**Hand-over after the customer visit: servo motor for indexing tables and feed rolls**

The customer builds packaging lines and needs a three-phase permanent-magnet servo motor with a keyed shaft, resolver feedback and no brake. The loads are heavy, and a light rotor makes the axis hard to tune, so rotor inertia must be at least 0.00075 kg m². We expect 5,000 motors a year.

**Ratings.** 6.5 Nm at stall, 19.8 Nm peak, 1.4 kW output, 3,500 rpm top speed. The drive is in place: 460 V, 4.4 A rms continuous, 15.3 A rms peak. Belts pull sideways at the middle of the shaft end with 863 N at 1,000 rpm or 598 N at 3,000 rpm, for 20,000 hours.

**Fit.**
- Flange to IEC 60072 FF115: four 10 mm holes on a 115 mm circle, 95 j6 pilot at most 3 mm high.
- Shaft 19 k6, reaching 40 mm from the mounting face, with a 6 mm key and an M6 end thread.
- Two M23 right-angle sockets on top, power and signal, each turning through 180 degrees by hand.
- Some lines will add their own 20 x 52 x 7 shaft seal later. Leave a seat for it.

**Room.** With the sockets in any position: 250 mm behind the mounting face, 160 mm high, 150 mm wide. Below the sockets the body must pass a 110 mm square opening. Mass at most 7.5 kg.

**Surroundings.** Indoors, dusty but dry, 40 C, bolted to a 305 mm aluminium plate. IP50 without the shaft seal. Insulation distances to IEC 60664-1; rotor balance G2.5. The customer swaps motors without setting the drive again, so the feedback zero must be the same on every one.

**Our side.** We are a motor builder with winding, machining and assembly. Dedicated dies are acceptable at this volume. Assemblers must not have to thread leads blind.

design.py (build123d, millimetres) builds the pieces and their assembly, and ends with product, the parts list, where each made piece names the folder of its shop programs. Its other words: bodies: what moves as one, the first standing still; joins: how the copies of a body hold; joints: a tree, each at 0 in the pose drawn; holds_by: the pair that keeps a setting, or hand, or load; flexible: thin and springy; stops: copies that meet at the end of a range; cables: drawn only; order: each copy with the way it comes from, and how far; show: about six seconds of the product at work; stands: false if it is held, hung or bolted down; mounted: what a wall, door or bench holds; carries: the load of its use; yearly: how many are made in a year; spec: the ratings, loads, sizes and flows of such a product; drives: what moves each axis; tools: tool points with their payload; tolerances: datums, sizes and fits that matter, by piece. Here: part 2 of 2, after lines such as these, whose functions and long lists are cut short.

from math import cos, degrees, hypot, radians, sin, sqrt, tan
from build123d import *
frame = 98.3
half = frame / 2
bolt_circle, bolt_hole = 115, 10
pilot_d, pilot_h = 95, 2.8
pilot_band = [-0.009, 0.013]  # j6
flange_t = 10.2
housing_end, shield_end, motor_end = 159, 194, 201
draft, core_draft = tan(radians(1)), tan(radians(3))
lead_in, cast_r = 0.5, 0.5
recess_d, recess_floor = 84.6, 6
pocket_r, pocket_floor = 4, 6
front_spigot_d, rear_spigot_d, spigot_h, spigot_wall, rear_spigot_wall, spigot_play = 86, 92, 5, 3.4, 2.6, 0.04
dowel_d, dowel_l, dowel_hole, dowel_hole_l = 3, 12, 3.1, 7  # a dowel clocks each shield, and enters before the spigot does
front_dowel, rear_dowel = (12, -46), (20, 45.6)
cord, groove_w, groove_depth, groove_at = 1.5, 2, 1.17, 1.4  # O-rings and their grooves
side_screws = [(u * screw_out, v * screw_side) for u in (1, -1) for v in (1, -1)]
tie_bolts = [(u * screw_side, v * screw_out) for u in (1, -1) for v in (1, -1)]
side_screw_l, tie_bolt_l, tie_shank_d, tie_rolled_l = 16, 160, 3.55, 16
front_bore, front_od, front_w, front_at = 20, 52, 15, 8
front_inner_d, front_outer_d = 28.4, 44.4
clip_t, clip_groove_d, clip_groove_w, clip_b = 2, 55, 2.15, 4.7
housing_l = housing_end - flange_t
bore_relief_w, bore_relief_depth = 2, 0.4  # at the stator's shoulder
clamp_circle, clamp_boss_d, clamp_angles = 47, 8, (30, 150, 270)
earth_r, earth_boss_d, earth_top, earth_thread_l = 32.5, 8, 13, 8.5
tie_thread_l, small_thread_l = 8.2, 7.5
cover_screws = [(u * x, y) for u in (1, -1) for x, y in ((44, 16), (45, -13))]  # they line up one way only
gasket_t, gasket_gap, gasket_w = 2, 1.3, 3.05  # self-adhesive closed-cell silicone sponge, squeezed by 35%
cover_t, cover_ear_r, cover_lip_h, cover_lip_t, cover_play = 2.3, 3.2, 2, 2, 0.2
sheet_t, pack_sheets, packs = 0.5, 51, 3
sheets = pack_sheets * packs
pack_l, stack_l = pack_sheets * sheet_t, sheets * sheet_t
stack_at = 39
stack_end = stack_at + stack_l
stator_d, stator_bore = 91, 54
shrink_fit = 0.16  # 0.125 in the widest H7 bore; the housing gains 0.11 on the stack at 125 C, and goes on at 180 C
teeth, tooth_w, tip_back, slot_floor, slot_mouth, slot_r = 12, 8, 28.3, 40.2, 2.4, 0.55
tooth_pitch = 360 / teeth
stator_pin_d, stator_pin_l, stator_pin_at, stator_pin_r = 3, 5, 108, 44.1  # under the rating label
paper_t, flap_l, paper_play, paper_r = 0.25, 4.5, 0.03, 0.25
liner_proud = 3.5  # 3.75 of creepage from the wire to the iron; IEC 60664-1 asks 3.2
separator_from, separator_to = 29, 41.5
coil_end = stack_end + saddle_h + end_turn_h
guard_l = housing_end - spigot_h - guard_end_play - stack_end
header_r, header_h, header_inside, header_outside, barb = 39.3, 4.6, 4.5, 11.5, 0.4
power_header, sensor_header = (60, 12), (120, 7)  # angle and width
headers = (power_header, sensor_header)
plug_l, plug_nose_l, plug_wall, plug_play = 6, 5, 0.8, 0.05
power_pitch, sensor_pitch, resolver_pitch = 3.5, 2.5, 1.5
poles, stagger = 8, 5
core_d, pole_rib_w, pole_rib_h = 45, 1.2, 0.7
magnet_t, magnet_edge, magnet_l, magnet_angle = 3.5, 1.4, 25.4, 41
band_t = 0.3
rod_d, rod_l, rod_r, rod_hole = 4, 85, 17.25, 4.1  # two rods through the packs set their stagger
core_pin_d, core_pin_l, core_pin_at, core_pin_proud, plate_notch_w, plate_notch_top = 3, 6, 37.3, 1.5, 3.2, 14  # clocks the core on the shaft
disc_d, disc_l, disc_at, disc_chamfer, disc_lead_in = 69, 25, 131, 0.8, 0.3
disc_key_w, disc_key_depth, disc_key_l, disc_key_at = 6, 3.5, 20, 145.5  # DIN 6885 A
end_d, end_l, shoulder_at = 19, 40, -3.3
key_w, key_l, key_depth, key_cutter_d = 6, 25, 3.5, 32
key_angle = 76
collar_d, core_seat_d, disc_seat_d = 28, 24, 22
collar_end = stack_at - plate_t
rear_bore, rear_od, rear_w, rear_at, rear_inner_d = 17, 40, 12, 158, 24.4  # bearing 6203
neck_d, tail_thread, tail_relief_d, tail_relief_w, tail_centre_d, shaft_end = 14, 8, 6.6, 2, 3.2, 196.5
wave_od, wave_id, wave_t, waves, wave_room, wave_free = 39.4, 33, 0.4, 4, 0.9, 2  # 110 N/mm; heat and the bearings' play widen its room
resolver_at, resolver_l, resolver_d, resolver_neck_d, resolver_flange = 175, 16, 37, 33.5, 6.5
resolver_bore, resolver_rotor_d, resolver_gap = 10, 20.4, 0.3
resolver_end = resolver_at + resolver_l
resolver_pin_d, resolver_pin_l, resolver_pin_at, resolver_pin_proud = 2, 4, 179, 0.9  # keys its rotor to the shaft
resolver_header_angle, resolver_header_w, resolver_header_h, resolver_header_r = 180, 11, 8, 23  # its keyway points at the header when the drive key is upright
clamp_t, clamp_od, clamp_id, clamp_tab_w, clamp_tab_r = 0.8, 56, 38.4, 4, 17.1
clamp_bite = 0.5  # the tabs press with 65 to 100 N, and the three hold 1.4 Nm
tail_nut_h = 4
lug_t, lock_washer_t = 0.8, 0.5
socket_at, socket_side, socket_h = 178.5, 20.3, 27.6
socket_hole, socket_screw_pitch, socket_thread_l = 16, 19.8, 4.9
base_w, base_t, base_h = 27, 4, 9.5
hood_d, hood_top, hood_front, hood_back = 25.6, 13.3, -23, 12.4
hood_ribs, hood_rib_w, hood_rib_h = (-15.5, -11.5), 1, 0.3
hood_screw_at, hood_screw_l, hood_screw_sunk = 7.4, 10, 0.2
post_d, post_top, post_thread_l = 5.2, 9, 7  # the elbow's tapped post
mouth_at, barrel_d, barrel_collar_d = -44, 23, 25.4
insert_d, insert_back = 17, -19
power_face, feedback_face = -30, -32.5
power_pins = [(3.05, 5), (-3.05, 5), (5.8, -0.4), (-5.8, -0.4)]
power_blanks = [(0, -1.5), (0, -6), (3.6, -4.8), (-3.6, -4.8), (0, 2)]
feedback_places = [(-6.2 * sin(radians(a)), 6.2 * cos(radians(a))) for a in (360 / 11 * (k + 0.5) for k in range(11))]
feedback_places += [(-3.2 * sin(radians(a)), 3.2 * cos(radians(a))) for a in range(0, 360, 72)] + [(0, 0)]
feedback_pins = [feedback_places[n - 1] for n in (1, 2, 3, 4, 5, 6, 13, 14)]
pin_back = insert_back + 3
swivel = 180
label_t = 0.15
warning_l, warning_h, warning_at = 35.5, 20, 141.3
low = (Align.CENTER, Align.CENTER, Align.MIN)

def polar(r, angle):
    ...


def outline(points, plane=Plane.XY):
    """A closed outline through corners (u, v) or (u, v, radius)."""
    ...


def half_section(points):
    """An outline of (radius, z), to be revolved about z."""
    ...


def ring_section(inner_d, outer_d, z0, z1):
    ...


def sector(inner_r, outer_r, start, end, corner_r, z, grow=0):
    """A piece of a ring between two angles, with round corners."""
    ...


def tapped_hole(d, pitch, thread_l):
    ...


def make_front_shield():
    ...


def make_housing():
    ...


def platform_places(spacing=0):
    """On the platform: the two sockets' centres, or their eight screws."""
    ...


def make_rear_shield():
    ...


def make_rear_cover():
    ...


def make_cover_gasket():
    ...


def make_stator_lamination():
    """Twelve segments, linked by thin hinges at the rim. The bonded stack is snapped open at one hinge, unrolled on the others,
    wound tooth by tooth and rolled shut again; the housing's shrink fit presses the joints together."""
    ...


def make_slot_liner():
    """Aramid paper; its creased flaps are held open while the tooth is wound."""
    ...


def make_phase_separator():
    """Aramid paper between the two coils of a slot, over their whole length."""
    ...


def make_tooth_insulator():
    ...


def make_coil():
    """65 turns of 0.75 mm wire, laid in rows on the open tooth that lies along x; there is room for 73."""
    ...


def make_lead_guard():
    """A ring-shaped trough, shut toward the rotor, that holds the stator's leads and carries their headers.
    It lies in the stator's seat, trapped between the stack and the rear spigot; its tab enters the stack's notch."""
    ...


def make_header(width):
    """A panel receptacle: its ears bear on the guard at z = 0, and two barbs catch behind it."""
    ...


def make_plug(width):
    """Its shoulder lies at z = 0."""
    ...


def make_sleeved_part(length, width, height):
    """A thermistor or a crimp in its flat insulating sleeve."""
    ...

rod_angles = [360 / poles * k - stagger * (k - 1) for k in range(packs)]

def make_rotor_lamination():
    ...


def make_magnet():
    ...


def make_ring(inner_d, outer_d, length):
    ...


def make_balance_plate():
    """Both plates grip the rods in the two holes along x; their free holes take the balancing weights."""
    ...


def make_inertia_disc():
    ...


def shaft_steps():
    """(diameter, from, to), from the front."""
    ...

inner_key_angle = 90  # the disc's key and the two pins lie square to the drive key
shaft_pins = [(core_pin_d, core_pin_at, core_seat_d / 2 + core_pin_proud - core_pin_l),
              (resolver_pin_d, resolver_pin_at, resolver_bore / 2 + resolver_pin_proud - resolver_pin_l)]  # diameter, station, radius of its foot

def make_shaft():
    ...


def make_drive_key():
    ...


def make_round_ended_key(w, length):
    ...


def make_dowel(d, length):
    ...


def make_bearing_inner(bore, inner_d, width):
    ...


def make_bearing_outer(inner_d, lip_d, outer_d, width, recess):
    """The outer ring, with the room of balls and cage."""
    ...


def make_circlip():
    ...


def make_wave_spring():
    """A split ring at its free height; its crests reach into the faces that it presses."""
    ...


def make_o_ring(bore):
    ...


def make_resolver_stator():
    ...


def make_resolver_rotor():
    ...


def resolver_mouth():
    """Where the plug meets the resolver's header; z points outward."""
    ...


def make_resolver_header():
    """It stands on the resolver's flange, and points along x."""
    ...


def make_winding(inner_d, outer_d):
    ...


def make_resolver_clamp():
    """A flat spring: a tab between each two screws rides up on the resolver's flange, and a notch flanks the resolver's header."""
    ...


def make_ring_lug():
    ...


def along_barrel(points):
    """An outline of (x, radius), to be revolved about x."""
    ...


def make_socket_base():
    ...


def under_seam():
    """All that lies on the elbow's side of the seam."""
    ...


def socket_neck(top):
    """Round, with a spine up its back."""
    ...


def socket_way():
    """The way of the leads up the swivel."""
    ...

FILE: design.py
def make_socket_elbow():
    """With the hood off, a straight driver passes it to all four screws of the base."""
    with BuildPart() as elbow:
        add(socket_neck(socket_h + 6))
        add(under_seam(), mode=Mode.INTERSECT)
        # spigot and lug that run in the base
        revolve(half_section([(0, 3), (8.95, 3), (8.95, 5), (7.95, 5), (7.95, base_h), (0, base_h)]), Axis.Z)
        revolve(Rot(0, 0, -10) * ring_section(15, 19.8, base_h - 2.3, base_h), Axis.Z, 20)
        revolve(socket_way(), Axis.Z, mode=Mode.SUBTRACT)
        # post for the hood's screw
        with Locations((hood_screw_at, 0, socket_h - post_top)):
            Cylinder(post_d / 2, 2 * post_top, align=low)
        with Locations((hood_screw_at, 0, socket_h + post_top)):
            add(tapped_hole(3, 0.5, post_thread_l), mode=Mode.SUBTRACT)
    return elbow.part


def make_socket_hood():
    with BuildPart() as hood:
        # fluted, with a flat top, round at the back
        with BuildSketch(Plane.YZ.offset(hood_front)):
            with Locations((0, socket_h)):
                Circle(hood_d / 2)
                add(outline([(-8.5, 9.4), (8.5, 9.4), (3.6, hood_top, 1), (-3.6, hood_top, 1)]))
                with Locations([polar(hood_d / 2 + 2.6, 90 + way * a) for way in (1, -1) for a in (46, 60, 74, 88)]):
                    Circle(2.9, mode=Mode.SUBTRACT)
        extrude(amount=hood_back - hood_front)
        extrude(outline([(hood_front - 1, -14), (hood_back - 0.1, -12.9, 11), (hood_back - 0.1, 12.9, 11), (hood_front - 1, 14)]), 2 * socket_h, dir=(0, 0, 1), mode=Mode.INTERSECT)
        add(socket_neck(socket_h))
        add(under_seam(), mode=Mode.SUBTRACT)
        # two low ribs on each flank
        for x in hood_ribs:
            with BuildSketch(Plane.YZ.offset(x)):
                with Locations((0, socket_h)):
                    for start in (-40, 185):
                        add(sector(hood_d / 2 - 1, hood_d / 2 + hood_rib_h, start, start + 35, 0.3, 0))
            extrude(amount=hood_rib_w)
        # way of the leads, seat of the barrel, room of the post, and the screw's countersink
        revolve(socket_way(), Axis.Z, mode=Mode.SUBTRACT)
        with BuildSketch(Plane.YZ.offset(hood_front)):
            with Locations((0, socket_h)):
                Circle(10)
        extrude(amount=-hood_front - 2, mode=Mode.SUBTRACT)
        with Locations((hood_screw_at, 0, socket_h)):
            Cylinder(post_d / 2 + 0.1, 2 * post_top, mode=Mode.SUBTRACT)
        with Locations((hood_screw_at, 0, socket_h + hood_top)):
            CounterSinkHole(3.4 / 2, 6.72 / 2 + hood_screw_sunk, depth=hood_top - post_top + 1, counter_sink_angle=90)
    return hood.part


def make_socket_barrel(mouth_d, bore, bore_to):
    """M23 x 1 outside, with three flats for the quick lock."""
    r, collar = barrel_d / 2, barrel_collar_d / 2
    thread_from, thread_to = mouth_at + 5, mouth_at + 14.5
    with BuildPart() as barrel:
        revolve(along_barrel([(mouth_at + 0.3, bore / 2), (mouth_at, bore / 2 + 0.3), (mouth_at, mouth_d / 2 - 0.2), (mouth_at + 0.3, mouth_d / 2), (thread_from - 0.5, mouth_d / 2),
                              (thread_from, r), (thread_to, r), (thread_to + 0.6, r - 0.8), (hood_front - 4.3, r - 0.8), (hood_front - 4.3, collar - 0.7), (hood_front - 3.5, collar),
                              (hood_front, collar), (hood_front, 10), (insert_back, 10), (insert_back, insert_d / 2), (bore_to, insert_d / 2), (bore_to, bore / 2)]), Axis.X)
        with BuildSketch(Plane.YZ.offset(thread_from - 0.6)):
            with PolarLocations(mouth_d / 2 + 1.05, 3, start_angle=90):
                Rectangle(2, 12)
        extrude(amount=thread_to - thread_from - 1, mode=Mode.SUBTRACT)
    return barrel.part


def make_power_insert():
    with BuildPart() as insert:
        revolve(along_barrel([(power_face, 0), (power_face, 8.7), (mouth_at + 0.6, 8.7), (mouth_at + 0.3, 9.7), (power_face + 1, 9.7), (power_face + 1, insert_d / 2),
                              (insert_back, insert_d / 2), (insert_back, 0)]), Axis.X)
        with BuildSketch(Plane.YZ.offset(mouth_at + 1.5)):
            with Locations([polar(8.8, a) for a in (90, 30, 150, 215, 325)]):
                Circle(0.8)
        extrude(amount=power_face - mouth_at - 1.5)
        with BuildSketch(Plane.YZ.offset(power_face)):
            with Locations(power_pins):
                Circle(1)
            with Locations(power_blanks):
                Circle(0.7)
        extrude(amount=insert_back - power_face, mode=Mode.SUBTRACT)
    return insert.part


def make_feedback_insert():
    with BuildPart() as insert:
        with BuildSketch(Plane.YZ.offset(feedback_face)):
            Circle(insert_d / 2)
            with Locations(feedback_places):
                Circle(0.5, mode=Mode.SUBTRACT)
        extrude(amount=insert_back - feedback_face)
    return insert.part


def make_socket_seal():
    with BuildPart() as seal:
        revolve(along_barrel([(mouth_at + 7, 10.2), (mouth_at + 7, insert_d / 2, 0.8), (mouth_at + 10, insert_d / 2), (mouth_at + 10, 10.2)]), Axis.X)
    return seal.part


def make_pin(d, tip):
    with BuildPart() as pin:
        revolve(along_barrel([(tip, 0), (tip, d / 2, d * 0.4), (insert_back, d / 2), (insert_back, d / 2 + 0.35), (pin_back, d / 2 + 0.35), (pin_back, 0)]), Axis.X)
    return pin.part


# ---------------------------------------------------------------- labels and screws

def make_label(length, height):
    with BuildPart() as label:
        with BuildSketch():
            RectangleRounded(length, height, 2.5)
        extrude(amount=label_t)
    return label.part


def make_serial_label():
    wall = lambda z: recess_d / 2 - (z + pilot_h) * core_draft + 0.015
    with BuildPart() as label:
        revolve(half_section([(wall(-1.8), -1.8), (wall(4.2), 4.2), (wall(4.2) - label_t, 4.2), (wall(-1.8) - label_t, -1.8)]), Axis.Z, 52)
    return label.part


def make_cap_screw(d, length):
    head, across = {2.5: (4.5, 2), 3: (5.5, 2.5), 4: (7, 3)}[d]
    with BuildPart() as screw:
        revolve(half_section([(0, -length), (0.38 * d, -length), (d / 2, 0.12 * d - length), (d / 2, 0), (head / 2, 0), (head / 2, 0.9 * d), (head / 2 - 0.09 * d, d), (0, d)]), Axis.Z)
        with BuildSketch(Plane.XY.offset(d)):
            RegularPolygon(across / 2, 6, major_radius=False)
        extrude(amount=-0.55 * d, mode=Mode.SUBTRACT)
    return screw.part


def tie_bolt_profile(thread_d=4):
    shank, tip = tie_shank_d / 2, -tie_bolt_l
    thread = [(thread_d / 2, tip + 0.5), (thread_d / 2, tip + tie_rolled_l), (shank, tip + tie_rolled_l)] if thread_d > tie_shank_d else [(shank, tip + 0.3)]
    return [(0, tip), (1.5, tip), *thread, (shank, -0.2), (shank + 0.2, 0), (3.3, 0), (3.5, 0.2), (3.5, 3.6), (3.1, 4), (0, 4)]


def make_tie_bolt():
    """M4, with the head of ISO 4762 on a waisted shank."""
    with BuildPart() as bolt:
        revolve(half_section(tie_bolt_profile()), Axis.Z)
        with BuildSketch(Plane.XY.offset(4)):
            RegularPolygon(1.5, 6, major_radius=False)
        extrude(amount=-2.2, mode=Mode.SUBTRACT)
    return bolt.part


def make_button_screw(length):
    with BuildPart() as screw:
        revolve(half_section([(0, -length), (1.15, -length), (1.5, 0.36 - length), (1.5, 0), (2.85, 0), (2.85, 0.25), (2.2, 1.25, 2), (1.15, 1.65), (0, 1.65)]), Axis.Z)
        with BuildSketch(Plane.XY.offset(1.65)):
            RegularPolygon(1, 6, major_radius=False)
        extrude(amount=-1.1, mode=Mode.SUBTRACT)
    return screw.part


def make_flat_screw(length):
    with BuildPart() as screw:
        revolve(half_section([(0, -length), (1.2, -length), (1.5, 0.3 - length), (1.5, -1.86), (6.72 / 2, 0), (0, 0)]), Axis.Z)
        with BuildSketch():
            RegularPolygon(1, 6, major_radius=False)
        extrude(amount=-1.3, mode=Mode.SUBTRACT)
    return screw.part


def make_tail_nut():
    with BuildPart() as nut:
        with BuildSketch():
            RegularPolygon(6.5, 6, major_radius=False)
        extrude(amount=tail_nut_h)
        revolve(half_section([(tail_thread / 2, 0), (6.5, 0), (7.6, 0.8), (7.6, tail_nut_h - 0.8), (6.5, tail_nut_h), (tail_thread / 2, tail_nut_h)]), Axis.Z, mode=Mode.INTERSECT)
    return nut.part


# ---------------------------------------------------------------- places

def at(station, turn=0, x=0, y=0, flip=False):
    """On the shaft's axis, or x and y off it; flipped, z points to the front."""
    return Pos(station, 0, half) * Plane.YZ.location * Pos(x, y) * Rot(0, 0, turn) * Rot(180 * flip, 0, 0)


def radial(station, r, angle):
    """So far off the shaft's axis; z points outward."""
    return at(station, angle, *polar(r, angle)) * Rot(0, 90, 0)


def socket(side, turn=0):
    return Pos(socket_at, side * socket_side, frame) * Rot(0, 0, turn)


def in_barrel(side, y=0, z=0):
    return socket(side) * Pos(0, y, socket_h + z)


tooth_angles = [k * tooth_pitch for k in range(teeth)]
hidden_key = key_angle + inner_key_angle
rod_angle = hidden_key - 90
pack_turns = [rod_angle - a for a in rod_angles]
magnet_angles = [rod_angle + stagger * (k - 1) + 360 / poles * n for k in range(packs) for n in range(poles)]
magnet_places = [at(stack_at + k // poles * pack_l + 0.05, a) for k, a in enumerate(magnet_angles)]
separator_places = [at(stack_at + stack_l / 2, a + tooth_pitch / 2) * Pos((separator_from + separator_to) / 2, paper_t / 2) * Rot(90, 0, 0) for a in tooth_angles]
sleeve_r, sleeve_h, thermistor_angles, star_angle = 36.3, 2.4, (120, 150, 180), 330  # a thermistor on a coil of each phase
power_place, sensor_place = [at(stack_end + guard_l, angle, *polar(header_r, angle)) for angle, _ in headers]
power_mouth, sensor_mouth = [place * Pos(0, 0, header_outside) for place in (power_place, sensor_place)]
resolver_plug_place = at(resolver_at, resolver_header_angle) * resolver_mouth()
hood_screw_place = Pos(hood_screw_at, 0, socket_h + hood_top - hood_screw_sunk)
clamp_at = resolver_at + resolver_flange - clamp_bite
lug_place = at(housing_end + earth_top, 95, earth_r)

if __name__ == "__main__":
    stator_sheet, rotor_sheet = make_stator_lamination(), make_rotor_lamination()
    liner, separator, insulator, coil, magnet, plate = make_slot_liner(), make_phase_separator(), make_tooth_insulator(), make_coil(), make_magnet(), make_balance_plate()
    side_screw, tie_bolt, socket_screw = make_cap_screw(4, side_screw_l), make_tie_bolt(), make_cap_screw(2.5, 8)
    clamp_screw, cover_screw, hood_screw = make_cap_screw(3, 6), make_button_screw(10), make_flat_screw(hood_screw_l)
    dowel, rod, thermistor = make_dowel(dowel_d, dowel_l), make_dowel(rod_d, rod_l), make_sleeved_part(7, 3, sleeve_h)
    base, elbow, hood, base_ring = make_socket_base(), make_socket_elbow(), make_socket_hood(), make_o_ring(19)
    power_pin, feedback_pin = make_pin(2, mouth_at + 2), make_pin(1, mouth_at + 4.5)
    bearing_seal = make_ring(front_inner_d + 0.1, front_outer_d, 0.8)
    stator_winding, rotor_winding = make_winding(resolver_rotor_d + 1.6, resolver_neck_d - 3.4), make_winding(neck_d, resolver_rotor_d - 0.8)
    assembly = Compound(children=[
        at(0) * make_front_shield(),  # Front shield-1
        at(flange_t) * make_housing(),  # Housing-1
        at(housing_end) * make_rear_shield(),  # Rear shield-1
        at(shield_end) * make_rear_cover(),  # Rear cover-1
        at(shield_end - (gasket_t - gasket_gap) / 2) * make_cover_gasket(),  # Cover gasket-1
        *[at(pocket_floor, 0, x, y, True) * side_screw for x, y in side_screws],  # Shield screw
        *[at(pocket_floor, 0, x, y, True) * tie_bolt for x, y in tie_bolts],  # Tie bolt
        *[at(shield_end + gasket_gap + cover_t, 0, x, y) * cover_screw for x, y in cover_screws],  # Cover screw
        *[at(station - dowel_l / 2, 0, *place) * dowel for station, place in ((flange_t, front_dowel), (housing_end, rear_dowel))],  # Shield dowel
        radial(stator_pin_at, stator_pin_r, 0) * make_dowel(stator_pin_d, stator_pin_l),  # Stator pin-1
        at(flange_t + groove_at + groove_w / 2) * make_o_ring(front_spigot_d - 2 * cord),  # Front O-ring-1
        at(housing_end - groove_at - groove_w / 2) * make_o_ring(rear_spigot_d - 2 * cord),  # Rear O-ring-1
        *[at(stack_at + k * sheet_t) * stator_sheet for k in range(sheets)],  # Stator lamination
        *[at(station, a, flip=station > stack_end) * liner for station in (stack_at - liner_proud, stack_end + liner_proud) for a in tooth_angles],  # Slot liner
        *[at(station, a, flip=station == stack_at) * insulator for station in (stack_at, stack_end) for a in tooth_angles],  # Tooth insulator
        *[at(stack_at + stack_l / 2, a) * coil for a in tooth_angles],  # Coil
        *[place * separator for place in separator_places],  # Phase separator
        *[at(coil_end, a, *polar(sleeve_r, a)) * thermistor for a in thermistor_angles],  # Thermistor
        at(coil_end, star_angle, *polar(sleeve_r, star_angle)) * make_sleeved_part(7, 3.6, sleeve_h),  # Star splice-1
        at(stack_end) * make_lead_guard(),  # Lead guard-1
        power_place * make_header(power_header[1]),  # Power header-1
        sensor_place * make_header(sensor_header[1]),  # Sensor header-1
        power_mouth * make_plug(power_header[1]),  # Power plug-1
        sensor_mouth * make_plug(sensor_header[1]),  # Sensor plug-1
        at(0, key_angle) * make_shaft(),  # Shaft-1
        at(-end_l, key_angle, *polar(end_d / 2 - key_depth, key_angle)) * make_drive_key(),  # Drive key-1
        radial(*shaft_pins[0][1:], hidden_key) * make_dowel(core_pin_d, core_pin_l),  # Core pin-1
        radial(*shaft_pins[1][1:], hidden_key) * make_dowel(resolver_pin_d, resolver_pin_l),  # Resolver pin-1
        *[at(collar_end, 0, *polar(rod_r, rod_angle + a)) * rod for a in (0, 180)],  # Core rod
        at(disc_key_at, hidden_key, *polar(disc_seat_d / 2 - disc_key_depth, hidden_key)) * make_round_ended_key(disc_key_w, disc_key_l),  # Disc key-1
        *[at(stack_at + k * sheet_t, pack_turns[k // pack_sheets]) * rotor_sheet for k in range(sheets)],  # Rotor lamination
        *[place * magnet for place in magnet_places],  # Magnet
        at(stack_at) * make_ring(core_d + 2 * magnet_t, core_d + 2 * (magnet_t + band_t), stack_l),  # Magnet band-1
        *[at(station, rod_angle + turn) * plate for station, turn in ((collar_end, 0), (stack_end, 180))],  # Balance plate
        at(disc_at, hidden_key) * make_inertia_disc(),  # Inertia disc-1
        at(front_at) * make_bearing_inner(front_bore, front_inner_d, front_w),  # Front bearing inner ring-1
        at(front_at) * make_bearing_outer(front_inner_d, front_outer_d, front_od, front_w, 1.4),  # Front bearing outer ring-1
        *[at(station) * bearing_seal for station in (front_at + 0.6, front_at + front_w - 1.4)],  # Front bearing seal
        at(front_at - clip_t, 282) * make_circlip(),  # Circlip-1
        at(rear_at) * make_bearing_inner(rear_bore, rear_inner_d, rear_w),  # Rear bearing inner ring-1
        at(rear_at) * make_bearing_outer(rear_inner_d, wave_id - 1, rear_od, rear_w, 0.3),  # Rear bearing outer ring-1
        at(rear_at + rear_w) * make_wave_spring(),  # Wave spring-1
        at(resolver_at) * make_resolver_stator(),  # Resolver stator-1
        *[at(resolver_at + z) * stator_winding for z in (1, 12)],  # Resolver stator winding
        at(resolver_at, resolver_header_angle) * make_resolver_header(),  # Resolver header-1
        resolver_plug_place * make_plug(resolver_header_w),  # Resolver plug-1
        at(resolver_at, hidden_key) * make_resolver_rotor(),  # Resolver rotor-1
        *[at(resolver_at + z) * rotor_winding for z in (1, 12)],  # Resolver rotor winding
        at(resolver_end) * make_tail_nut(),  # Resolver nut-1
        at(clamp_at) * make_resolver_clamp(),  # Resolver clamp-1
        *[at(clamp_at + clamp_t, 0, *polar(clamp_circle / 2, a)) * clamp_screw for a in clamp_angles],  # Clamp screw
        lug_place * make_ring_lug(),  # Earth lug-1
        at(housing_end + earth_top + lug_t, 0, earth_r) * make_ring(4.3, 9, lock_washer_t),  # Earth washer-1
        at(housing_end + earth_top + lug_t + lock_washer_t, 0, earth_r) * make_cap_screw(4, 8),  # Earth screw-1
        socket(1, swivel) * base,  # Power socket base-1
        socket(1) * elbow,  # Power socket elbow-1
        socket(1) * hood,  # Power socket hood-1
        in_barrel(1) * make_socket_barrel(21.2, 19.4, power_face + 1),  # Power socket barrel-1
        in_barrel(1) * make_power_insert(),  # Power socket insert-1
        *[in_barrel(1, y, z) * power_pin for y, z in power_pins],  # Power pin
        socket(-1) * base,  # Feedback socket base-1
        socket(-1) * elbow,  # Feedback socket elbow-1
        socket(-1) * hood,  # Feedback socket hood-1
        in_barrel(-1) * make_socket_barrel(22, 20.4, mouth_at + 10),  # Feedback socket barrel-1
        in_barrel(-1) * make_feedback_insert(),  # Feedback socket insert-1
        in_barrel(-1) * make_socket_seal(),  # Feedback socket seal-1
        *[in_barrel(-1, y, z) * feedback_pin for y, z in feedback_pins],  # Feedback pin
        *[socket(side) * hood_screw_place * hood_screw for side in (1, -1)],  # Hood screw
        *[socket(side) * Pos(0, 0, groove_depth / 2) * base_ring for side in (1, -1)],  # Socket O-ring
        *[Pos(housing_end + z, x, frame + base_t) * socket_screw for x, _, z in platform_places(socket_screw_pitch)],  # Socket screw
        Pos(warning_at, -half, half) * Rot(90, 0, 0) * make_label(warning_l, warning_h),  # Warning label-1
        Pos(housing_end / 2, half, half) * Rot(-90, 0, 0) * make_label(80, warning_h),  # Rating label-1
        at(0, 244) * make_serial_label(),  # Serial label-1
    ])


# ---------------------------------------------------------------- wiring

def spot(station, r, angle):
    y, z = polar(r, angle)
    return Vector(station, y, half + z)


def wire(d, colour, points, elbow=None, bend=3.2):
    """A lead along straight runs, its corners rounded; what lies above the socket's base turns with the elbow."""
    points = [Vector(p) for p in points]
    ways = [(b - a).normalized() for a, b in zip(points, points[1:])]
    through = [(points[0], ways[0])]
    for p, before, after in zip(points[1:], ways, ways[1:]):
        reach = bend * d * tan(radians(before.get_angle(after)) / 2)
        through += [(p - before * reach, before), (p + after * reach, after)]
    through.append((points[-1], ways[-1]))
    body = lambda p: elbow if elbow and p.Z > frame + base_h else "stator"
    return {"d": d, "finish": colour + " plastic", "through": [[body(p), [round(v, 2) for v in p], [round(v, 3) for v in way]] for p, way in through]}


def jumper(r, start, end, colour):
    """A coil's sleeved tail, laid round the end turns to the next coil of its phase."""
    lift, ramp = coil_end + 2.8, 9
    steps = round((end - start - 2 * ramp) / 12)
    arc = [spot(lift, r, start + ramp + (end - start - 2 * ramp) * k / steps) for k in range(steps + 1)]
    return wire(tail_d, colour, [spot(coil_end, r, start), *arc, spot(coil_end, r, end)])


def up_the_socket(side, pin, across, ahead, low_z):
    """From that height under the platform up the swivel and forward to a pin."""
    x, y = socket_at + ahead, side * socket_side + across
    return [(x, y, low_z), (x, y, frame + socket_h + pin[1]), (socket_at + pin_back, side * socket_side + pin[0], frame + socket_h + pin[1])]


def into_header(place, offset):
    """The last straight run to a contact at a header's back."""
    return [(place * Pos(0, offset, -header_inside - run)).position for run in (5, 0)]


def pigtail(mouth, offset, turn_at, drop, side, pin, across, ahead):
    """From a plug rearward, round in a loop that gives plug and swivel their slack, and up the socket."""
    start = (mouth * Pos(0, offset, plug_l)).position
    rise = up_the_socket(side, pin, across, ahead, start.Z - drop)
    return [start, (turn_at, start.Y, start.Z), (turn_at, *rise[0][1:]), *rise]


lead_d, tail_d, signal_d = 1.7, 1.2, 0.9
phases = [(30, 30, "black"), (60, 32, "brown"), (90, 34, "blue")]  # first coil, radius of the jumpers, colour
lug_end = lug_place * Pos(11, 0, 1.7)
sleeve_at, sleeve_end = coil_end + sleeve_h / 2, 5.5  # a sleeve's leads leave so many degrees from its middle

# Supply: one rail, from the drive: 3 x 0 to 460 V, 4.4 A rms continuous, 15.3 A rms peak. Fuses, current limit and safe torque off are the drive's.
# Winding: power pins A, B, C -> 1 mm2 -> power plug and header -> 1 mm2 -> four coils in series -> star splice. Earth pin -> 1 mm2 -> ring lug on the rear shield.
# 260 turns and 2.0 ohm a phase. With the magnets at 115 C: 6.7 Nm at 4.4 A, 20.3 Nm at 15.3 A. Cold: 1.7 Nm/A rms, 362 V between lines at 3500 rpm.
# 6.5 Nm is the rating at stall: 170 W of loss, and 140 to 150 C in the winding on a 305 mm plate at 40 C. It falls with speed, to 1.4 kW: 5.9 Nm at 2250 rpm, 3.8 Nm at 3500.
# Joint faces, the earth boss and the cover's pads are left bare, so that housing, front shield and cover are earthed too.
# Resolver, by its plug: 7 V 10 kHz 50 mA from feedback pins 5, 6; sine to pins 1, 2; cosine to pins 3, 4.
# Thermistors: one in each phase, in series, by the sensor plug to pins 13, 14; any one of them trips the drive.
cables = []
for k, ((first, r, colour), pin, across) in enumerate(zip(phases, (power_pins[0], power_pins[1], power_pins[3]), (4.4, 1, -2.2))):
    offset, last = (k - 1) * power_pitch, first + 270
    cables.append(wire(lead_d, colour, [spot(coil_end, header_r - 0.6, first), spot(coil_end + 7, header_r + 1, first), *into_header(power_place, offset)]))
    cables.append(wire(lead_d, colour, pigtail(power_mouth, offset, shield_end - 4, 11.2, 1, pin, across, -1), "power elbow"))
    cables += [jumper(r, first + 90 * n + 4, first + 90 * n + 86, colour) for n in range(3)]
    if last == star_angle:
        cables.append(wire(tail_d, colour, [spot(coil_end, r, last), spot(sleeve_at, sleeve_r - 1.8, last)]))
    else:
        way = 1 if last < star_angle else -1
        cables.append(wire(tail_d, colour, [spot(coil_end, sleeve_r, last), spot(coil_end + 2, sleeve_r, star_angle - way * 18), spot(sleeve_at, sleeve_r, star_angle - way * sleeve_end)]))
cables.append(wire(lead_d, "green", [lug_end.position, spot(socket_at - 2.5, 36.5, 32), *up_the_socket(1, power_pins[2], 4, 2.8, frame - 20)], "power elbow"))
for a, b in zip(thermistor_angles, thermistor_angles[1:]):
    cables.append(wire(signal_d, "white", [spot(sleeve_at, sleeve_r, a + sleeve_end), spot(sleeve_at, sleeve_r, b - sleeve_end)]))
for way, angle, back, pin in ((-1, thermistor_angles[0], (), feedback_pins[6]), (1, thermistor_angles[-1], (175, 158, 141), feedback_pins[7])):
    offset, turn = way * sensor_pitch / 2, angle + way * 13
    cables.append(wire(signal_d, "white", [spot(sleeve_at, sleeve_r, angle + way * sleeve_end), spot(sleeve_at + 0.3, header_r, turn), spot(coil_end + 10, header_r + 1, turn),
                                           *[spot(coil_end + 12 + 2 * n, header_r + 1, a) for n, a in enumerate(back)], *into_header(sensor_place, offset)]))
    cables.append(wire(signal_d, "white", pigtail(sensor_mouth, offset, socket_at + 4, 7, -1, pin, 0.6 - 2.4 * way, -3.5), "feedback elbow"))
for k, (pin, colour) in enumerate(zip(feedback_pins, ("yellow", "blue", "red", "black", "orange", "white"))):
    start, bend = [(resolver_plug_place * Pos(0, (k - 2.5) * resolver_pitch, plug_l + run)).position for run in (0, 4 + k)]
    cables.append(wire(signal_d, colour, [start, bend, (bend.X, bend.Y + 2, half + 13 + k), *up_the_socket(-1, pin, 1.5 - 1.2 * k, 2.5 - 2.2 * (k % 2), frame - 24)], "feedback elbow"))


# ---------------------------------------------------------------- product

def copies(piece, count, first=1):
    return [f"{piece}-{k}" for k in range(first, first + count)]

def put(names, way=None, travel=30, **more):
    step = {"put": [names] if isinstance(names, str) else names, **more}
    return {**step, "from": list(way), "travel": travel} if way else step


def stack(names):
    return [put(names[0]), *[put(name, rear, 3) for name in names[1:]]]


rear, front, up = (1, 0, 0), (-1, 0, 0), (0, 0, 1)
outward = lambda angle: (0, *[round(v, 4) for v in polar(1, angle)])
stator_sheets, rotor_sheets = copies("Stator lamination", sheets), copies("Rotor lamination", sheets)
rotor_packs = [rotor_sheets[k * pack_sheets:(k + 1) * pack_sheets] for k in range(packs)]
power_hood = ["Power socket hood-1", "Power socket barrel-1", "Power socket insert-1", *copies("Power pin", 4)]
feedback_hood = ["Feedback socket hood-1", "Feedback socket barrel-1", "Feedback socket insert-1", "Feedback socket seal-1", *copies("Feedback pin", 8)]
power_elbow, feedback_elbow = ["Power socket elbow-1", *power_hood, "Hood screw-1"], ["Feedback socket elbow-1", *feedback_hood, "Hood screw-2"]
post_thread = [{"male": False, "d": 3, "pitch": 0.5, "from": [hood_screw_at, 0, socket_h + post_top], "to": [hood_screw_at, 0, socket_h + post_top - post_thread_l]}]
coil_at = lambda angle: f"Coil-{round(angle / tooth_pitch) + 1}"
resolver_rotor = ["Resolver rotor-1", *copies("Resolver rotor winding", 2)]
power_socket = "M23 rotatable right-angle power socket, 9 places, 630 V 30 A"
feedback_socket = "M23 rotatable right-angle signal socket, 17 places, 125 V 7 A"
front_bearing, rear_bearing = "ball bearing 6304-2RS C3, 20 x 52 x 15, FKM seals, polyurea grease for 160 C", "ball bearing 6203-2Z C3, 17 x 40 x 12, polyurea grease for 160 C"
resolver = "brushless resolver size 15, 4 poles, 7 V 10 kHz, with keyway and 6-pole header, in line at electrical zero within 2 degrees"

product = {
    "name": "Brushless servo motor, 115 frame, 6.5 Nm",
    "yearly": 5000,
    "pieces": {
        "Front shield": {"folder": "front_shield", "material": "aluminium A380", "finish": "aluminium"},  # its rim is painted black, its face left bare
        "Housing": {"folder": "housing", "material": "aluminium 6063-T6", "finish": "black paint"},
        "Rear shield": {"folder": "rear_shield", "material": "aluminium A380", "finish": "black paint",
                        "threads": [{"male": False, "d": 4, "pitch": 0.7, "from": [x, y, 0], "to": [x, y, tie_thread_l]} for x, y in tie_bolts]},
        "Rear cover": {"folder": "rear_cover", "material": "aluminium A380", "finish": "black paint"},
        "Cover gasket": {"folder": "cover_gasket", "material": "foam", "finish": "black rubber"},  # silicone sponge for 200 C
        "Stator lamination": {"folder": "stator_lamination", "material": "electrical steel M400-50A", "finish": "steel"},
        "Slot liner": {"folder": "slot_liner", "material": "card", "finish": "#e8e2c8 plastic"},  # calendered aramid paper for 220 C
        "Phase separator": {"folder": "phase_separator", "material": "card", "finish": "#e8e2c8 plastic"},  # the same paper
        "Tooth insulator": {"folder": "tooth_insulator", "material": "PPS-GF40", "finish": "#d8cfae plastic"},
        "Lead guard": {"folder": "lead_guard", "material": "PPS-GF40", "finish": "#d8cfae plastic"},
        "Shaft": {"folder": "shaft", "material": "steel C45", "finish": "steel"},
        "Rotor lamination": {"folder": "rotor_lamination", "material": "electrical steel M400-50A", "finish": "steel"},
        "Balance plate": {"folder": "balance_plate", "material": "brass C260", "finish": "brass"},
        "Inertia disc": {"folder": "inertia_disc", "material": "steel C45", "finish": "blackened steel"},
        "Resolver clamp": {"folder": "resolver_clamp", "material": "spring steel", "finish": "blackened steel", "flexible": True},
        "Tie bolt": {"folder": "tie_bolt", "material": "bolt steel 23MnB4", "finish": "blackened steel",
                     "threads": [{"male": True, "d": 4, "pitch": 0.7, "from": [0, 0, -tie_bolt_l], "to": [0, 0, tie_rolled_l - tie_bolt_l]}]},
        "Coil": {"bought": "enamelled copper winding wire 0.75 mm, class H, inverter grade, 65 turns", "material": "copper", "finish": "copper", "grams": 50},
        "Magnet": {"bought": "NdFeB arc magnet N38UH, 17 x 3.5 x 25.4, supplied unmagnetised", "finish": "nickel", "grams": 9.2},
        "Magnet band": {"bought": "glass-fibre banding tape, resin-cured", "finish": "#b9b07c plastic", "grams": 7},
        "Thermistor": {"bought": "PTC thermistor 155 C, sleeved, one of a DIN 44082 triplet", "finish": "blue plastic", "grams": 0.5},
        "Star splice": {"bought": "insulated crimp splice, 600 V 20 A", "finish": "yellow plastic", "grams": 0.5},
        "Drive key": {"bought": "parallel key DIN 6885 B 6x6x25", "material": "steel C45", "finish": "steel"},
        "Disc key": {"bought": f"parallel key DIN 6885 A 6x6x{disc_key_l}", "material": "steel C45", "finish": "steel"},
        "Shield dowel": {"bought": f"ISO2338 {dowel_d}x{dowel_l}"},
        "Stator pin": {"bought": f"ISO2338 {stator_pin_d}x{stator_pin_l}"},
        "Core pin": {"bought": f"ISO2338 {core_pin_d}x{core_pin_l}"},
        "Core rod": {"bought": f"ISO2338 {rod_d}x{rod_l}"},
        "Resolver pin": {"bought": f"ISO2338 {resolver_pin_d}x{resolver_pin_l}"},
        "Power header": {"bought": "keyed panel connector, 3 poles, 3.5 pitch, 600 V 14 A, 175 C, V0", "material": "PPS-GF40", "finish": "black plastic", "grams": 1.6},
        "Power plug": {"bought": "keyed latching crimp plug, 3 poles, 3.5 pitch, 600 V 14 A, 175 C, V0", "material": "PPS-GF40", "finish": "#e6e2d2 plastic", "grams": 1},
        "Sensor header": {"bought": "keyed panel connector, 2 poles, 2.5 pitch, 250 V 3 A, 130 C", "material": "PA6-GF30 V0", "finish": "black plastic", "grams": 0.8},
        "Sensor plug": {"bought": "keyed latching crimp plug, 2 poles, 2.5 pitch, 250 V 3 A, 130 C", "material": "PA6-GF30 V0", "finish": "#e6e2d2 plastic", "grams": 0.4},
        "Resolver plug": {"bought": "keyed latching crimp plug, 6 poles, 1.5 pitch, 50 V 1 A, 130 C", "material": "PA6-GF30 V0", "finish": "#e6e2d2 plastic", "grams": 0.7},
        "Front bearing inner ring": {"bought": front_bearing, "finish": "steel", "grams": 37},
        "Front bearing outer ring": {"bought": front_bearing, "finish": "steel", "grams": 105},
        "Front bearing seal": {"bought": front_bearing, "finish": "black plastic", "grams": 2},
        "Circlip": {"bought": "internal circlip DIN 472 52x2", "material": "spring steel", "finish": "dark grey paint", "flexible": True},
        "Rear bearing inner ring": {"bought": rear_bearing, "finish": "steel", "grams": 20},
        "Rear bearing outer ring": {"bought": rear_bearing, "finish": "steel", "grams": 45},
        "Wave spring": {"bought": "wave spring washer 39.4 x 33 x 0.4, 4 waves, free height 2, 88 N at 1.2", "material": "spring steel", "finish": "blackened steel", "flexible": True},
        "Resolver stator": {"bought": resolver, "finish": "steel", "grams": 48},
        "Resolver stator winding": {"bought": resolver, "finish": "copper", "grams": 5},
        "Resolver header": {"bought": resolver, "finish": "black plastic", "grams": 1},
        "Resolver rotor": {"bought": resolver, "finish": "steel", "grams": 19},
        "Resolver rotor winding": {"bought": resolver, "finish": "copper", "grams": 2},
        # The nut and all screws go in with thread-locking compound; the earth screw has a spring washer instead
        "Resolver nut": {"bought": "ISO4035 M8x1"},
        "Shield screw": {"bought": f"ISO4762 M4x{side_screw_l}", "finish": "blackened steel"},
        "Cover screw": {"bought": "ISO7380 M3x10", "finish": "blackened steel"},
        "Clamp screw": {"bought": "ISO4762 M3x6"},
        "Hood screw": {"bought": f"ISO10642 M3x{hood_screw_l}", "finish": "blackened steel"},
        "Earth screw": {"bought": "ISO4762 M4x8"},
        "Earth washer": {"bought": "DIN137 M4"},
        "Socket screw": {"bought": "ISO4762 M2.5x8", "finish": "blackened steel"},
        "Earth lug": {"bought": "crimp ring terminal M4, 1 mm2", "material": "copper", "finish": "tin"},
        "Front O-ring": {"bought": "ORING 83x1.5", "material": "rubber FKM"},
        "Rear O-ring": {"bought": "ORING 89x1.5", "material": "rubber FKM"},
        "Socket O-ring": {"bought": "ORING 19x1.5", "material": "rubber FKM"},
        "Power socket base": {"bought": power_socket, "material": "zinc", "finish": "black paint", "grams": 22},
        "Power socket elbow": {"bought": power_socket, "material": "zinc", "finish": "black paint", "grams": 22, "threads": post_thread},
        "Power socket hood": {"bought": power_socket, "material": "zinc", "finish": "black paint", "grams": 36},
        "Power socket barrel": {"bought": power_socket, "material": "zinc", "finish": "nickel", "grams": 20},
        "Power socket insert": {"bought": power_socket, "material": "PA6-GF30 V0", "finish": "#7a2119 plastic", "grams": 4},
        "Power pin": {"bought": power_socket, "material": "brass C360", "finish": "gold", "grams": 0.7},
        "Feedback socket base": {"bought": feedback_socket, "material": "zinc", "finish": "black paint", "grams": 22},
        "Feedback socket elbow": {"bought": feedback_socket, "material": "zinc", "finish": "black paint", "grams": 22, "threads": post_thread},
        "Feedback socket hood": {"bought": feedback_socket, "material": "zinc", "finish": "black paint", "grams": 36},
        "Feedback socket barrel": {"bought": feedback_socket, "material": "zinc", "finish": "nickel", "grams": 22},
        "Feedback socket insert": {"bought": feedback_socket, "material": "PBT-GF30 V0", "finish": "#e6e2d2 plastic", "grams": 4},
        "Feedback socket seal": {"bought": feedback_socket, "material": "rubber FKM", "finish": "#5f9152 plastic", "grams": 0.5},
        "Feedback pin": {"bought": feedback_socket, "material": "brass C360", "finish": "gold", "grams": 0.2},
        "Warning label": {"bought": "self-adhesive polyester label 35.5 x 20", "material": "PET", "finish": "#f1eedb plastic"},
        "Rating label": {"bought": "self-adhesive polyester label 80 x 20", "material": "PET", "finish": "#c9cbcc plastic"},
        "Serial label": {"bought": "self-adhesive polyester label 38 x 6", "material": "PET", "finish": "#b4b5b0 plastic"},
    },
    "bodies": {
        "stator": ["Housing-1"],
        "rotor": ["Shaft-1", "Drive key-1", "Disc key-1", "Core pin-1", "Resolver pin-1", *copies("Core rod", 2), *rotor_sheets, *copies("Magnet", poles * packs), "Magnet band-1", *copies("Balance plate", 2),
                  "Inertia disc-1", "Front bearing inner ring-1", "Rear bearing inner ring-1", *resolver_rotor, "Resolver nut-1"],
        "power elbow": power_elbow,
        "feedback elbow": feedback_elbow,
    },
    "joins": [
        # the sheets are bonded as they are stacked; the stator's are shrunk in, and the rotor's shrunk on
        *[[a, b, "glue"] for pile in (stator_sheets, *rotor_packs) for a, b in zip(pile, pile[1:])],
        *[[sheet, "Housing-1", "press"] for sheet in stator_sheets[round(bore_relief_w / sheet_t):]],  # the first few lie in the undercut at the shoulder
        *[[sheet, "Shaft-1", "press"] for sheet in rotor_sheets],
        # impregnating resin
        *[[name, stator_sheets[0 if k < teeth else -1], "glue"] for k, name in enumerate(copies("Tooth insulator", 2 * teeth))],
        *[[name, f"Coil-{k % teeth + 1}", "glue"] for k, name in enumerate(copies("Tooth insulator", 2 * teeth))],
        *[[name, f"Coil-{k % teeth + 1}", "glue"] for k, name in enumerate(copies("Slot liner", 2 * teeth))],
        *[[name, f"Slot liner-{k + 1}", "glue"] for k, name in enumerate(copies("Phase separator", teeth))],
        *[[f"Thermistor-{k + 1}", coil_at(angle), "glue"] for k, angle in enumerate(thermistor_angles)], ["Star splice-1", coil_at(star_angle), "glue"],
        # epoxy
        *[[name, rotor_packs[k // poles][pack_sheets // 2], "glue"] for k, name in enumerate(copies("Magnet", poles * packs))],
        *[["Magnet band-1", name, "glue"] for name in copies("Magnet", poles * packs)],
        # fits
        *[[name, "Shaft-1", "press"] for name in ("Drive key-1", "Disc key-1", "Core pin-1", "Resolver pin-1", *copies("Balance plate", 2), "Inertia disc-1",
                                                  "Front bearing inner ring-1", "Rear bearing inner ring-1")],
        *[[name, plate, "press"] for name in copies("Core rod", 2) for plate in copies("Balance plate", 2)],
        *[[name, "Housing-1", "press"] for name in (*copies("Shield dowel", 2), "Stator pin-1")],
        ["Front bearing outer ring-1", "Front shield-1", "glue"],  # retaining compound, since the seat grows when hot
        ["Circlip-1", "Front shield-1", "snap"],
        *[[f"{name} header-1", "Lead guard-1", "snap"] for name in ("Power", "Sensor")],
        *[[f"{name} plug-1", f"{name} header-1", "snap"] for name in ("Power", "Sensor", "Resolver")],
        ["Cover gasket-1", "Rear cover-1", "glue"],
        ["Warning label-1", "Housing-1", "glue"], ["Rating label-1", "Housing-1", "glue"], ["Serial label-1", "Front shield-1", "glue"],
    ],
    "joints": [
        {"name": "shaft", "type": "hinge", "on": "stator", "moves": "rotor", "at": [front_at + front_w / 2, 0, half], "axis": [1, 0, 0]},
        {"name": "power swivel", "type": "hinge", "on": "stator", "moves": "power elbow", "at": [socket_at, socket_side, frame + base_h], "axis": [0, 0, -1],
         "range": [0, swivel], "holds_by": ["Power socket base-1", "Power socket elbow-1"]},
        {"name": "feedback swivel", "type": "hinge", "on": "stator", "moves": "feedback elbow", "at": [socket_at, -socket_side, frame + base_h], "axis": [0, 0, 1],
         "range": [0, swivel], "holds_by": ["Feedback socket base-1", "Feedback socket elbow-1"]},
    ],
    "stops": [{"joint": f"{name.lower()} swivel", "at": end, "between": [f"{name} socket elbow-1", f"{name} socket base-1"]} for name in ("Power", "Feedback") for end in (0, swivel)],
    "drives": [{"joint": "shaft", "by": ["Coil-1", "Magnet-1"], "rated": 6.5, "peak": 19.8, "speed": 3500 * 6, "brake": False}],  # rated at stall; all coils and magnets
    "tools": [{"on": "Shaft-1", "at": [-end_l / 2, 0, half], "payload_kg": 61}],  # the radial load at 3000 rpm
    "cables": cables,
    "order": [
        # The stack is unrolled for liners, insulators and coils, and rolled shut; the separators go in edgewise through the slots' mouths, and all is laced and impregnated
        {"group": "wound stator", "steps": [
            *stack(stator_sheets),
            put(copies("Slot liner", 2 * teeth), rear, 90),
            put(copies("Tooth insulator", teeth), front, 15),
            put(copies("Tooth insulator", teeth, teeth + 1), rear, 15),
            put(copies("Coil", teeth), in_place="wound"),
            *[put(f"Phase separator-{k + 1}", path=[[-15 * v for v in outward(a + tooth_pitch / 2)], [100, 0, 0]]) for k, a in enumerate(tooth_angles)],
            put([*copies("Thermistor", len(thermistor_angles)), "Star splice-1"], rear, 10),
            # the five leads are drawn through the guard's cut-outs and crimped into their headers in the open
            put("Lead guard-1", rear, 20),
            put(["Power header-1", "Sensor header-1"], rear, 10)]},
        {"group": "rotor core", "steps": [
            *stack(rotor_sheets),
            put("Balance plate-1", front, 10),
            put(copies("Core rod", 2), front, 90),
            put("Balance plate-2", rear, 10)]},
        {"group": "rotor", "steps": [
            put("Shaft-1"),
            put(["Core pin-1", "Resolver pin-1"], outward(hidden_key), 10),
            # at 180 C the bare core slides freely onto the chilled shaft, and its notch drops over the pin
            put("@rotor core", rear, 170),
            *[put(f"Magnet-{k + 1}", outward(angle), 10) for k, angle in enumerate(magnet_angles)],
            put("Magnet band-1", in_place="wound"),
            put("Disc key-1", outward(hidden_key), 25),
            put("Inertia disc-1", rear, 70),
            # the whole rotor is now magnetised in an eight-pole fixture, north out on magnets 1, 9 and 17, and balanced in both plates to G2.5
            put(["Rear bearing inner ring-1", "Rear bearing outer ring-1"], rear, 45)]},
        {"group": "front end", "steps": [
            put("Front shield-1"),
            put(["Front bearing inner ring-1", "Front bearing outer ring-1", *copies("Front bearing seal", 2)], front, 30),
            put("Circlip-1", front, 15),
            put("Front O-ring-1", rear, 20),
            put("Serial label-1", path=[[0, 0, 1], [-12, 0, 0]])]},
        {"group": "rear end", "steps": [put("Rear shield-1"), put("Rear O-ring-1", front, 10), put("Wave spring-1", front, 20)]},
        {"group": "cover", "steps": [put("Rear cover-1"), put("Cover gasket-1", front, 10)]},
        put("Housing-1"),
        put("Stator pin-1", outward(0), 10),
        put("Shield dowel-1", front, 10),
        put("Shield dowel-2", rear, 10),
        put("@wound stator", rear, 135),
        put("@front end", front, 20),
        put(copies("Shield screw", 4), front, 25),
        put("@rotor", rear, 205),  # a sleeve backs the front bearing's inner ring, so that the balls take none of the force
        put("@rear end", rear, 50),
        put(copies("Tie bolt", 4), front, 170),
        put(["Resolver stator-1", *copies("Resolver stator winding", 2), "Resolver header-1", *resolver_rotor], rear, 25),
        put("Resolver nut-1", rear, 10),
        put("Resolver clamp-1", rear, 20),
        put(copies("Socket O-ring", 2), up, 5),
        put(["Power socket base-1", "Power socket elbow-1"], up, 10),
        put(["Feedback socket base-1", "Feedback socket elbow-1"], up, 10),
        put(copies("Socket screw", 8), up, 45),
        # the hoods come with their leads crimped on; plugs and earth lug drop through the swivels
        put(power_hood, up, 35),
        put(feedback_hood, up, 35),
        put(copies("Hood screw", 2), up, 15),
        put("Earth lug-1", rear, 25),
        put("Earth washer-1", rear, 25),
        put("Earth screw-1", rear, 30),
        put(["Power plug-1", "Sensor plug-1"], rear, 35),
        put("Resolver plug-1", path=[[7 * v for v in outward(resolver_header_angle)], [15, 0, 0]]),
        # Phasing: direct current into W and out of U and V draws a north pole to the top tooth, and locks the rotor with its key upright.
        # The resolver is turned until its sine output is nil; then it is clamped and sealed with varnish
        put(copies("Clamp screw", 3), rear, 25),
        put("@cover", rear, 15),
        put(copies("Cover screw", 4), rear, 15),
        put("Drive key-1", outward(key_angle), 10),
        put("Warning label-1", (0, -1, 0), 5),
        put("Rating label-1", (0, 1, 0), 5),
    ],
    "show": [{"move": {"power swivel": 90, "feedback swivel": 90}, "seconds": 1}, {"move": {"power swivel": 0, "feedback swivel": 0}, "seconds": 1},
             {"move": {"shaft": 1080}, "seconds": 2, "steady": True}, {"move": {"shaft": 990}, "seconds": 0.5}, {"move": {"shaft": 900}, "seconds": 0.5},
             {"move": {"shaft": 0}, "seconds": 1.5}],
    "carries": [{"on": ["Shaft-1"], "newtons": 863}],
    # These fits are drawn at the middle of their bands: k6 on the shaft's end, k5 on its journals, j6 on the pilot, and the stack in the housing's H7 bore
    "tolerances": {"Shaft": {"features": [{"at": [-d / 2, 0, (start + end) / 2], "size": band}
                                          for k, band in ((0, "js6"), (1, "js5"), (7, "js5")) for d, start, end in [shaft_steps()[k]]]},
                   "Front shield": {"features": [{"at": [pilot_d / 2, 0, -lead_in], "size": pilot_band}]},
                   "Housing": {"features": [{"at": [0, stator_d / 2, housing_l / 2], "size": "H7"}]},
                   "Stator lamination": {"features": [{"at": [0, (stator_d + shrink_fit) / 2, sheet_t / 2], "size": "js6"}]}},
    "stands": False,
    "mounted": ["Front shield-1"],
    "spec": {"size": [end_l + motor_end, frame, 140], "grams": 6400, "volts": 460, "watts": 1400, "ip": 50,
             "mates": [["Front shield-1", f"PCD {bolt_circle}"], ["Shaft-1", "M6"]],
             "loads": [{"on": "Shaft-1", "newtons": 863, "way": [0, 0, -1], "at": [-end_l / 2, 0, half]}, {"joint": "shaft", "newton_metres": 19.8}]},
}
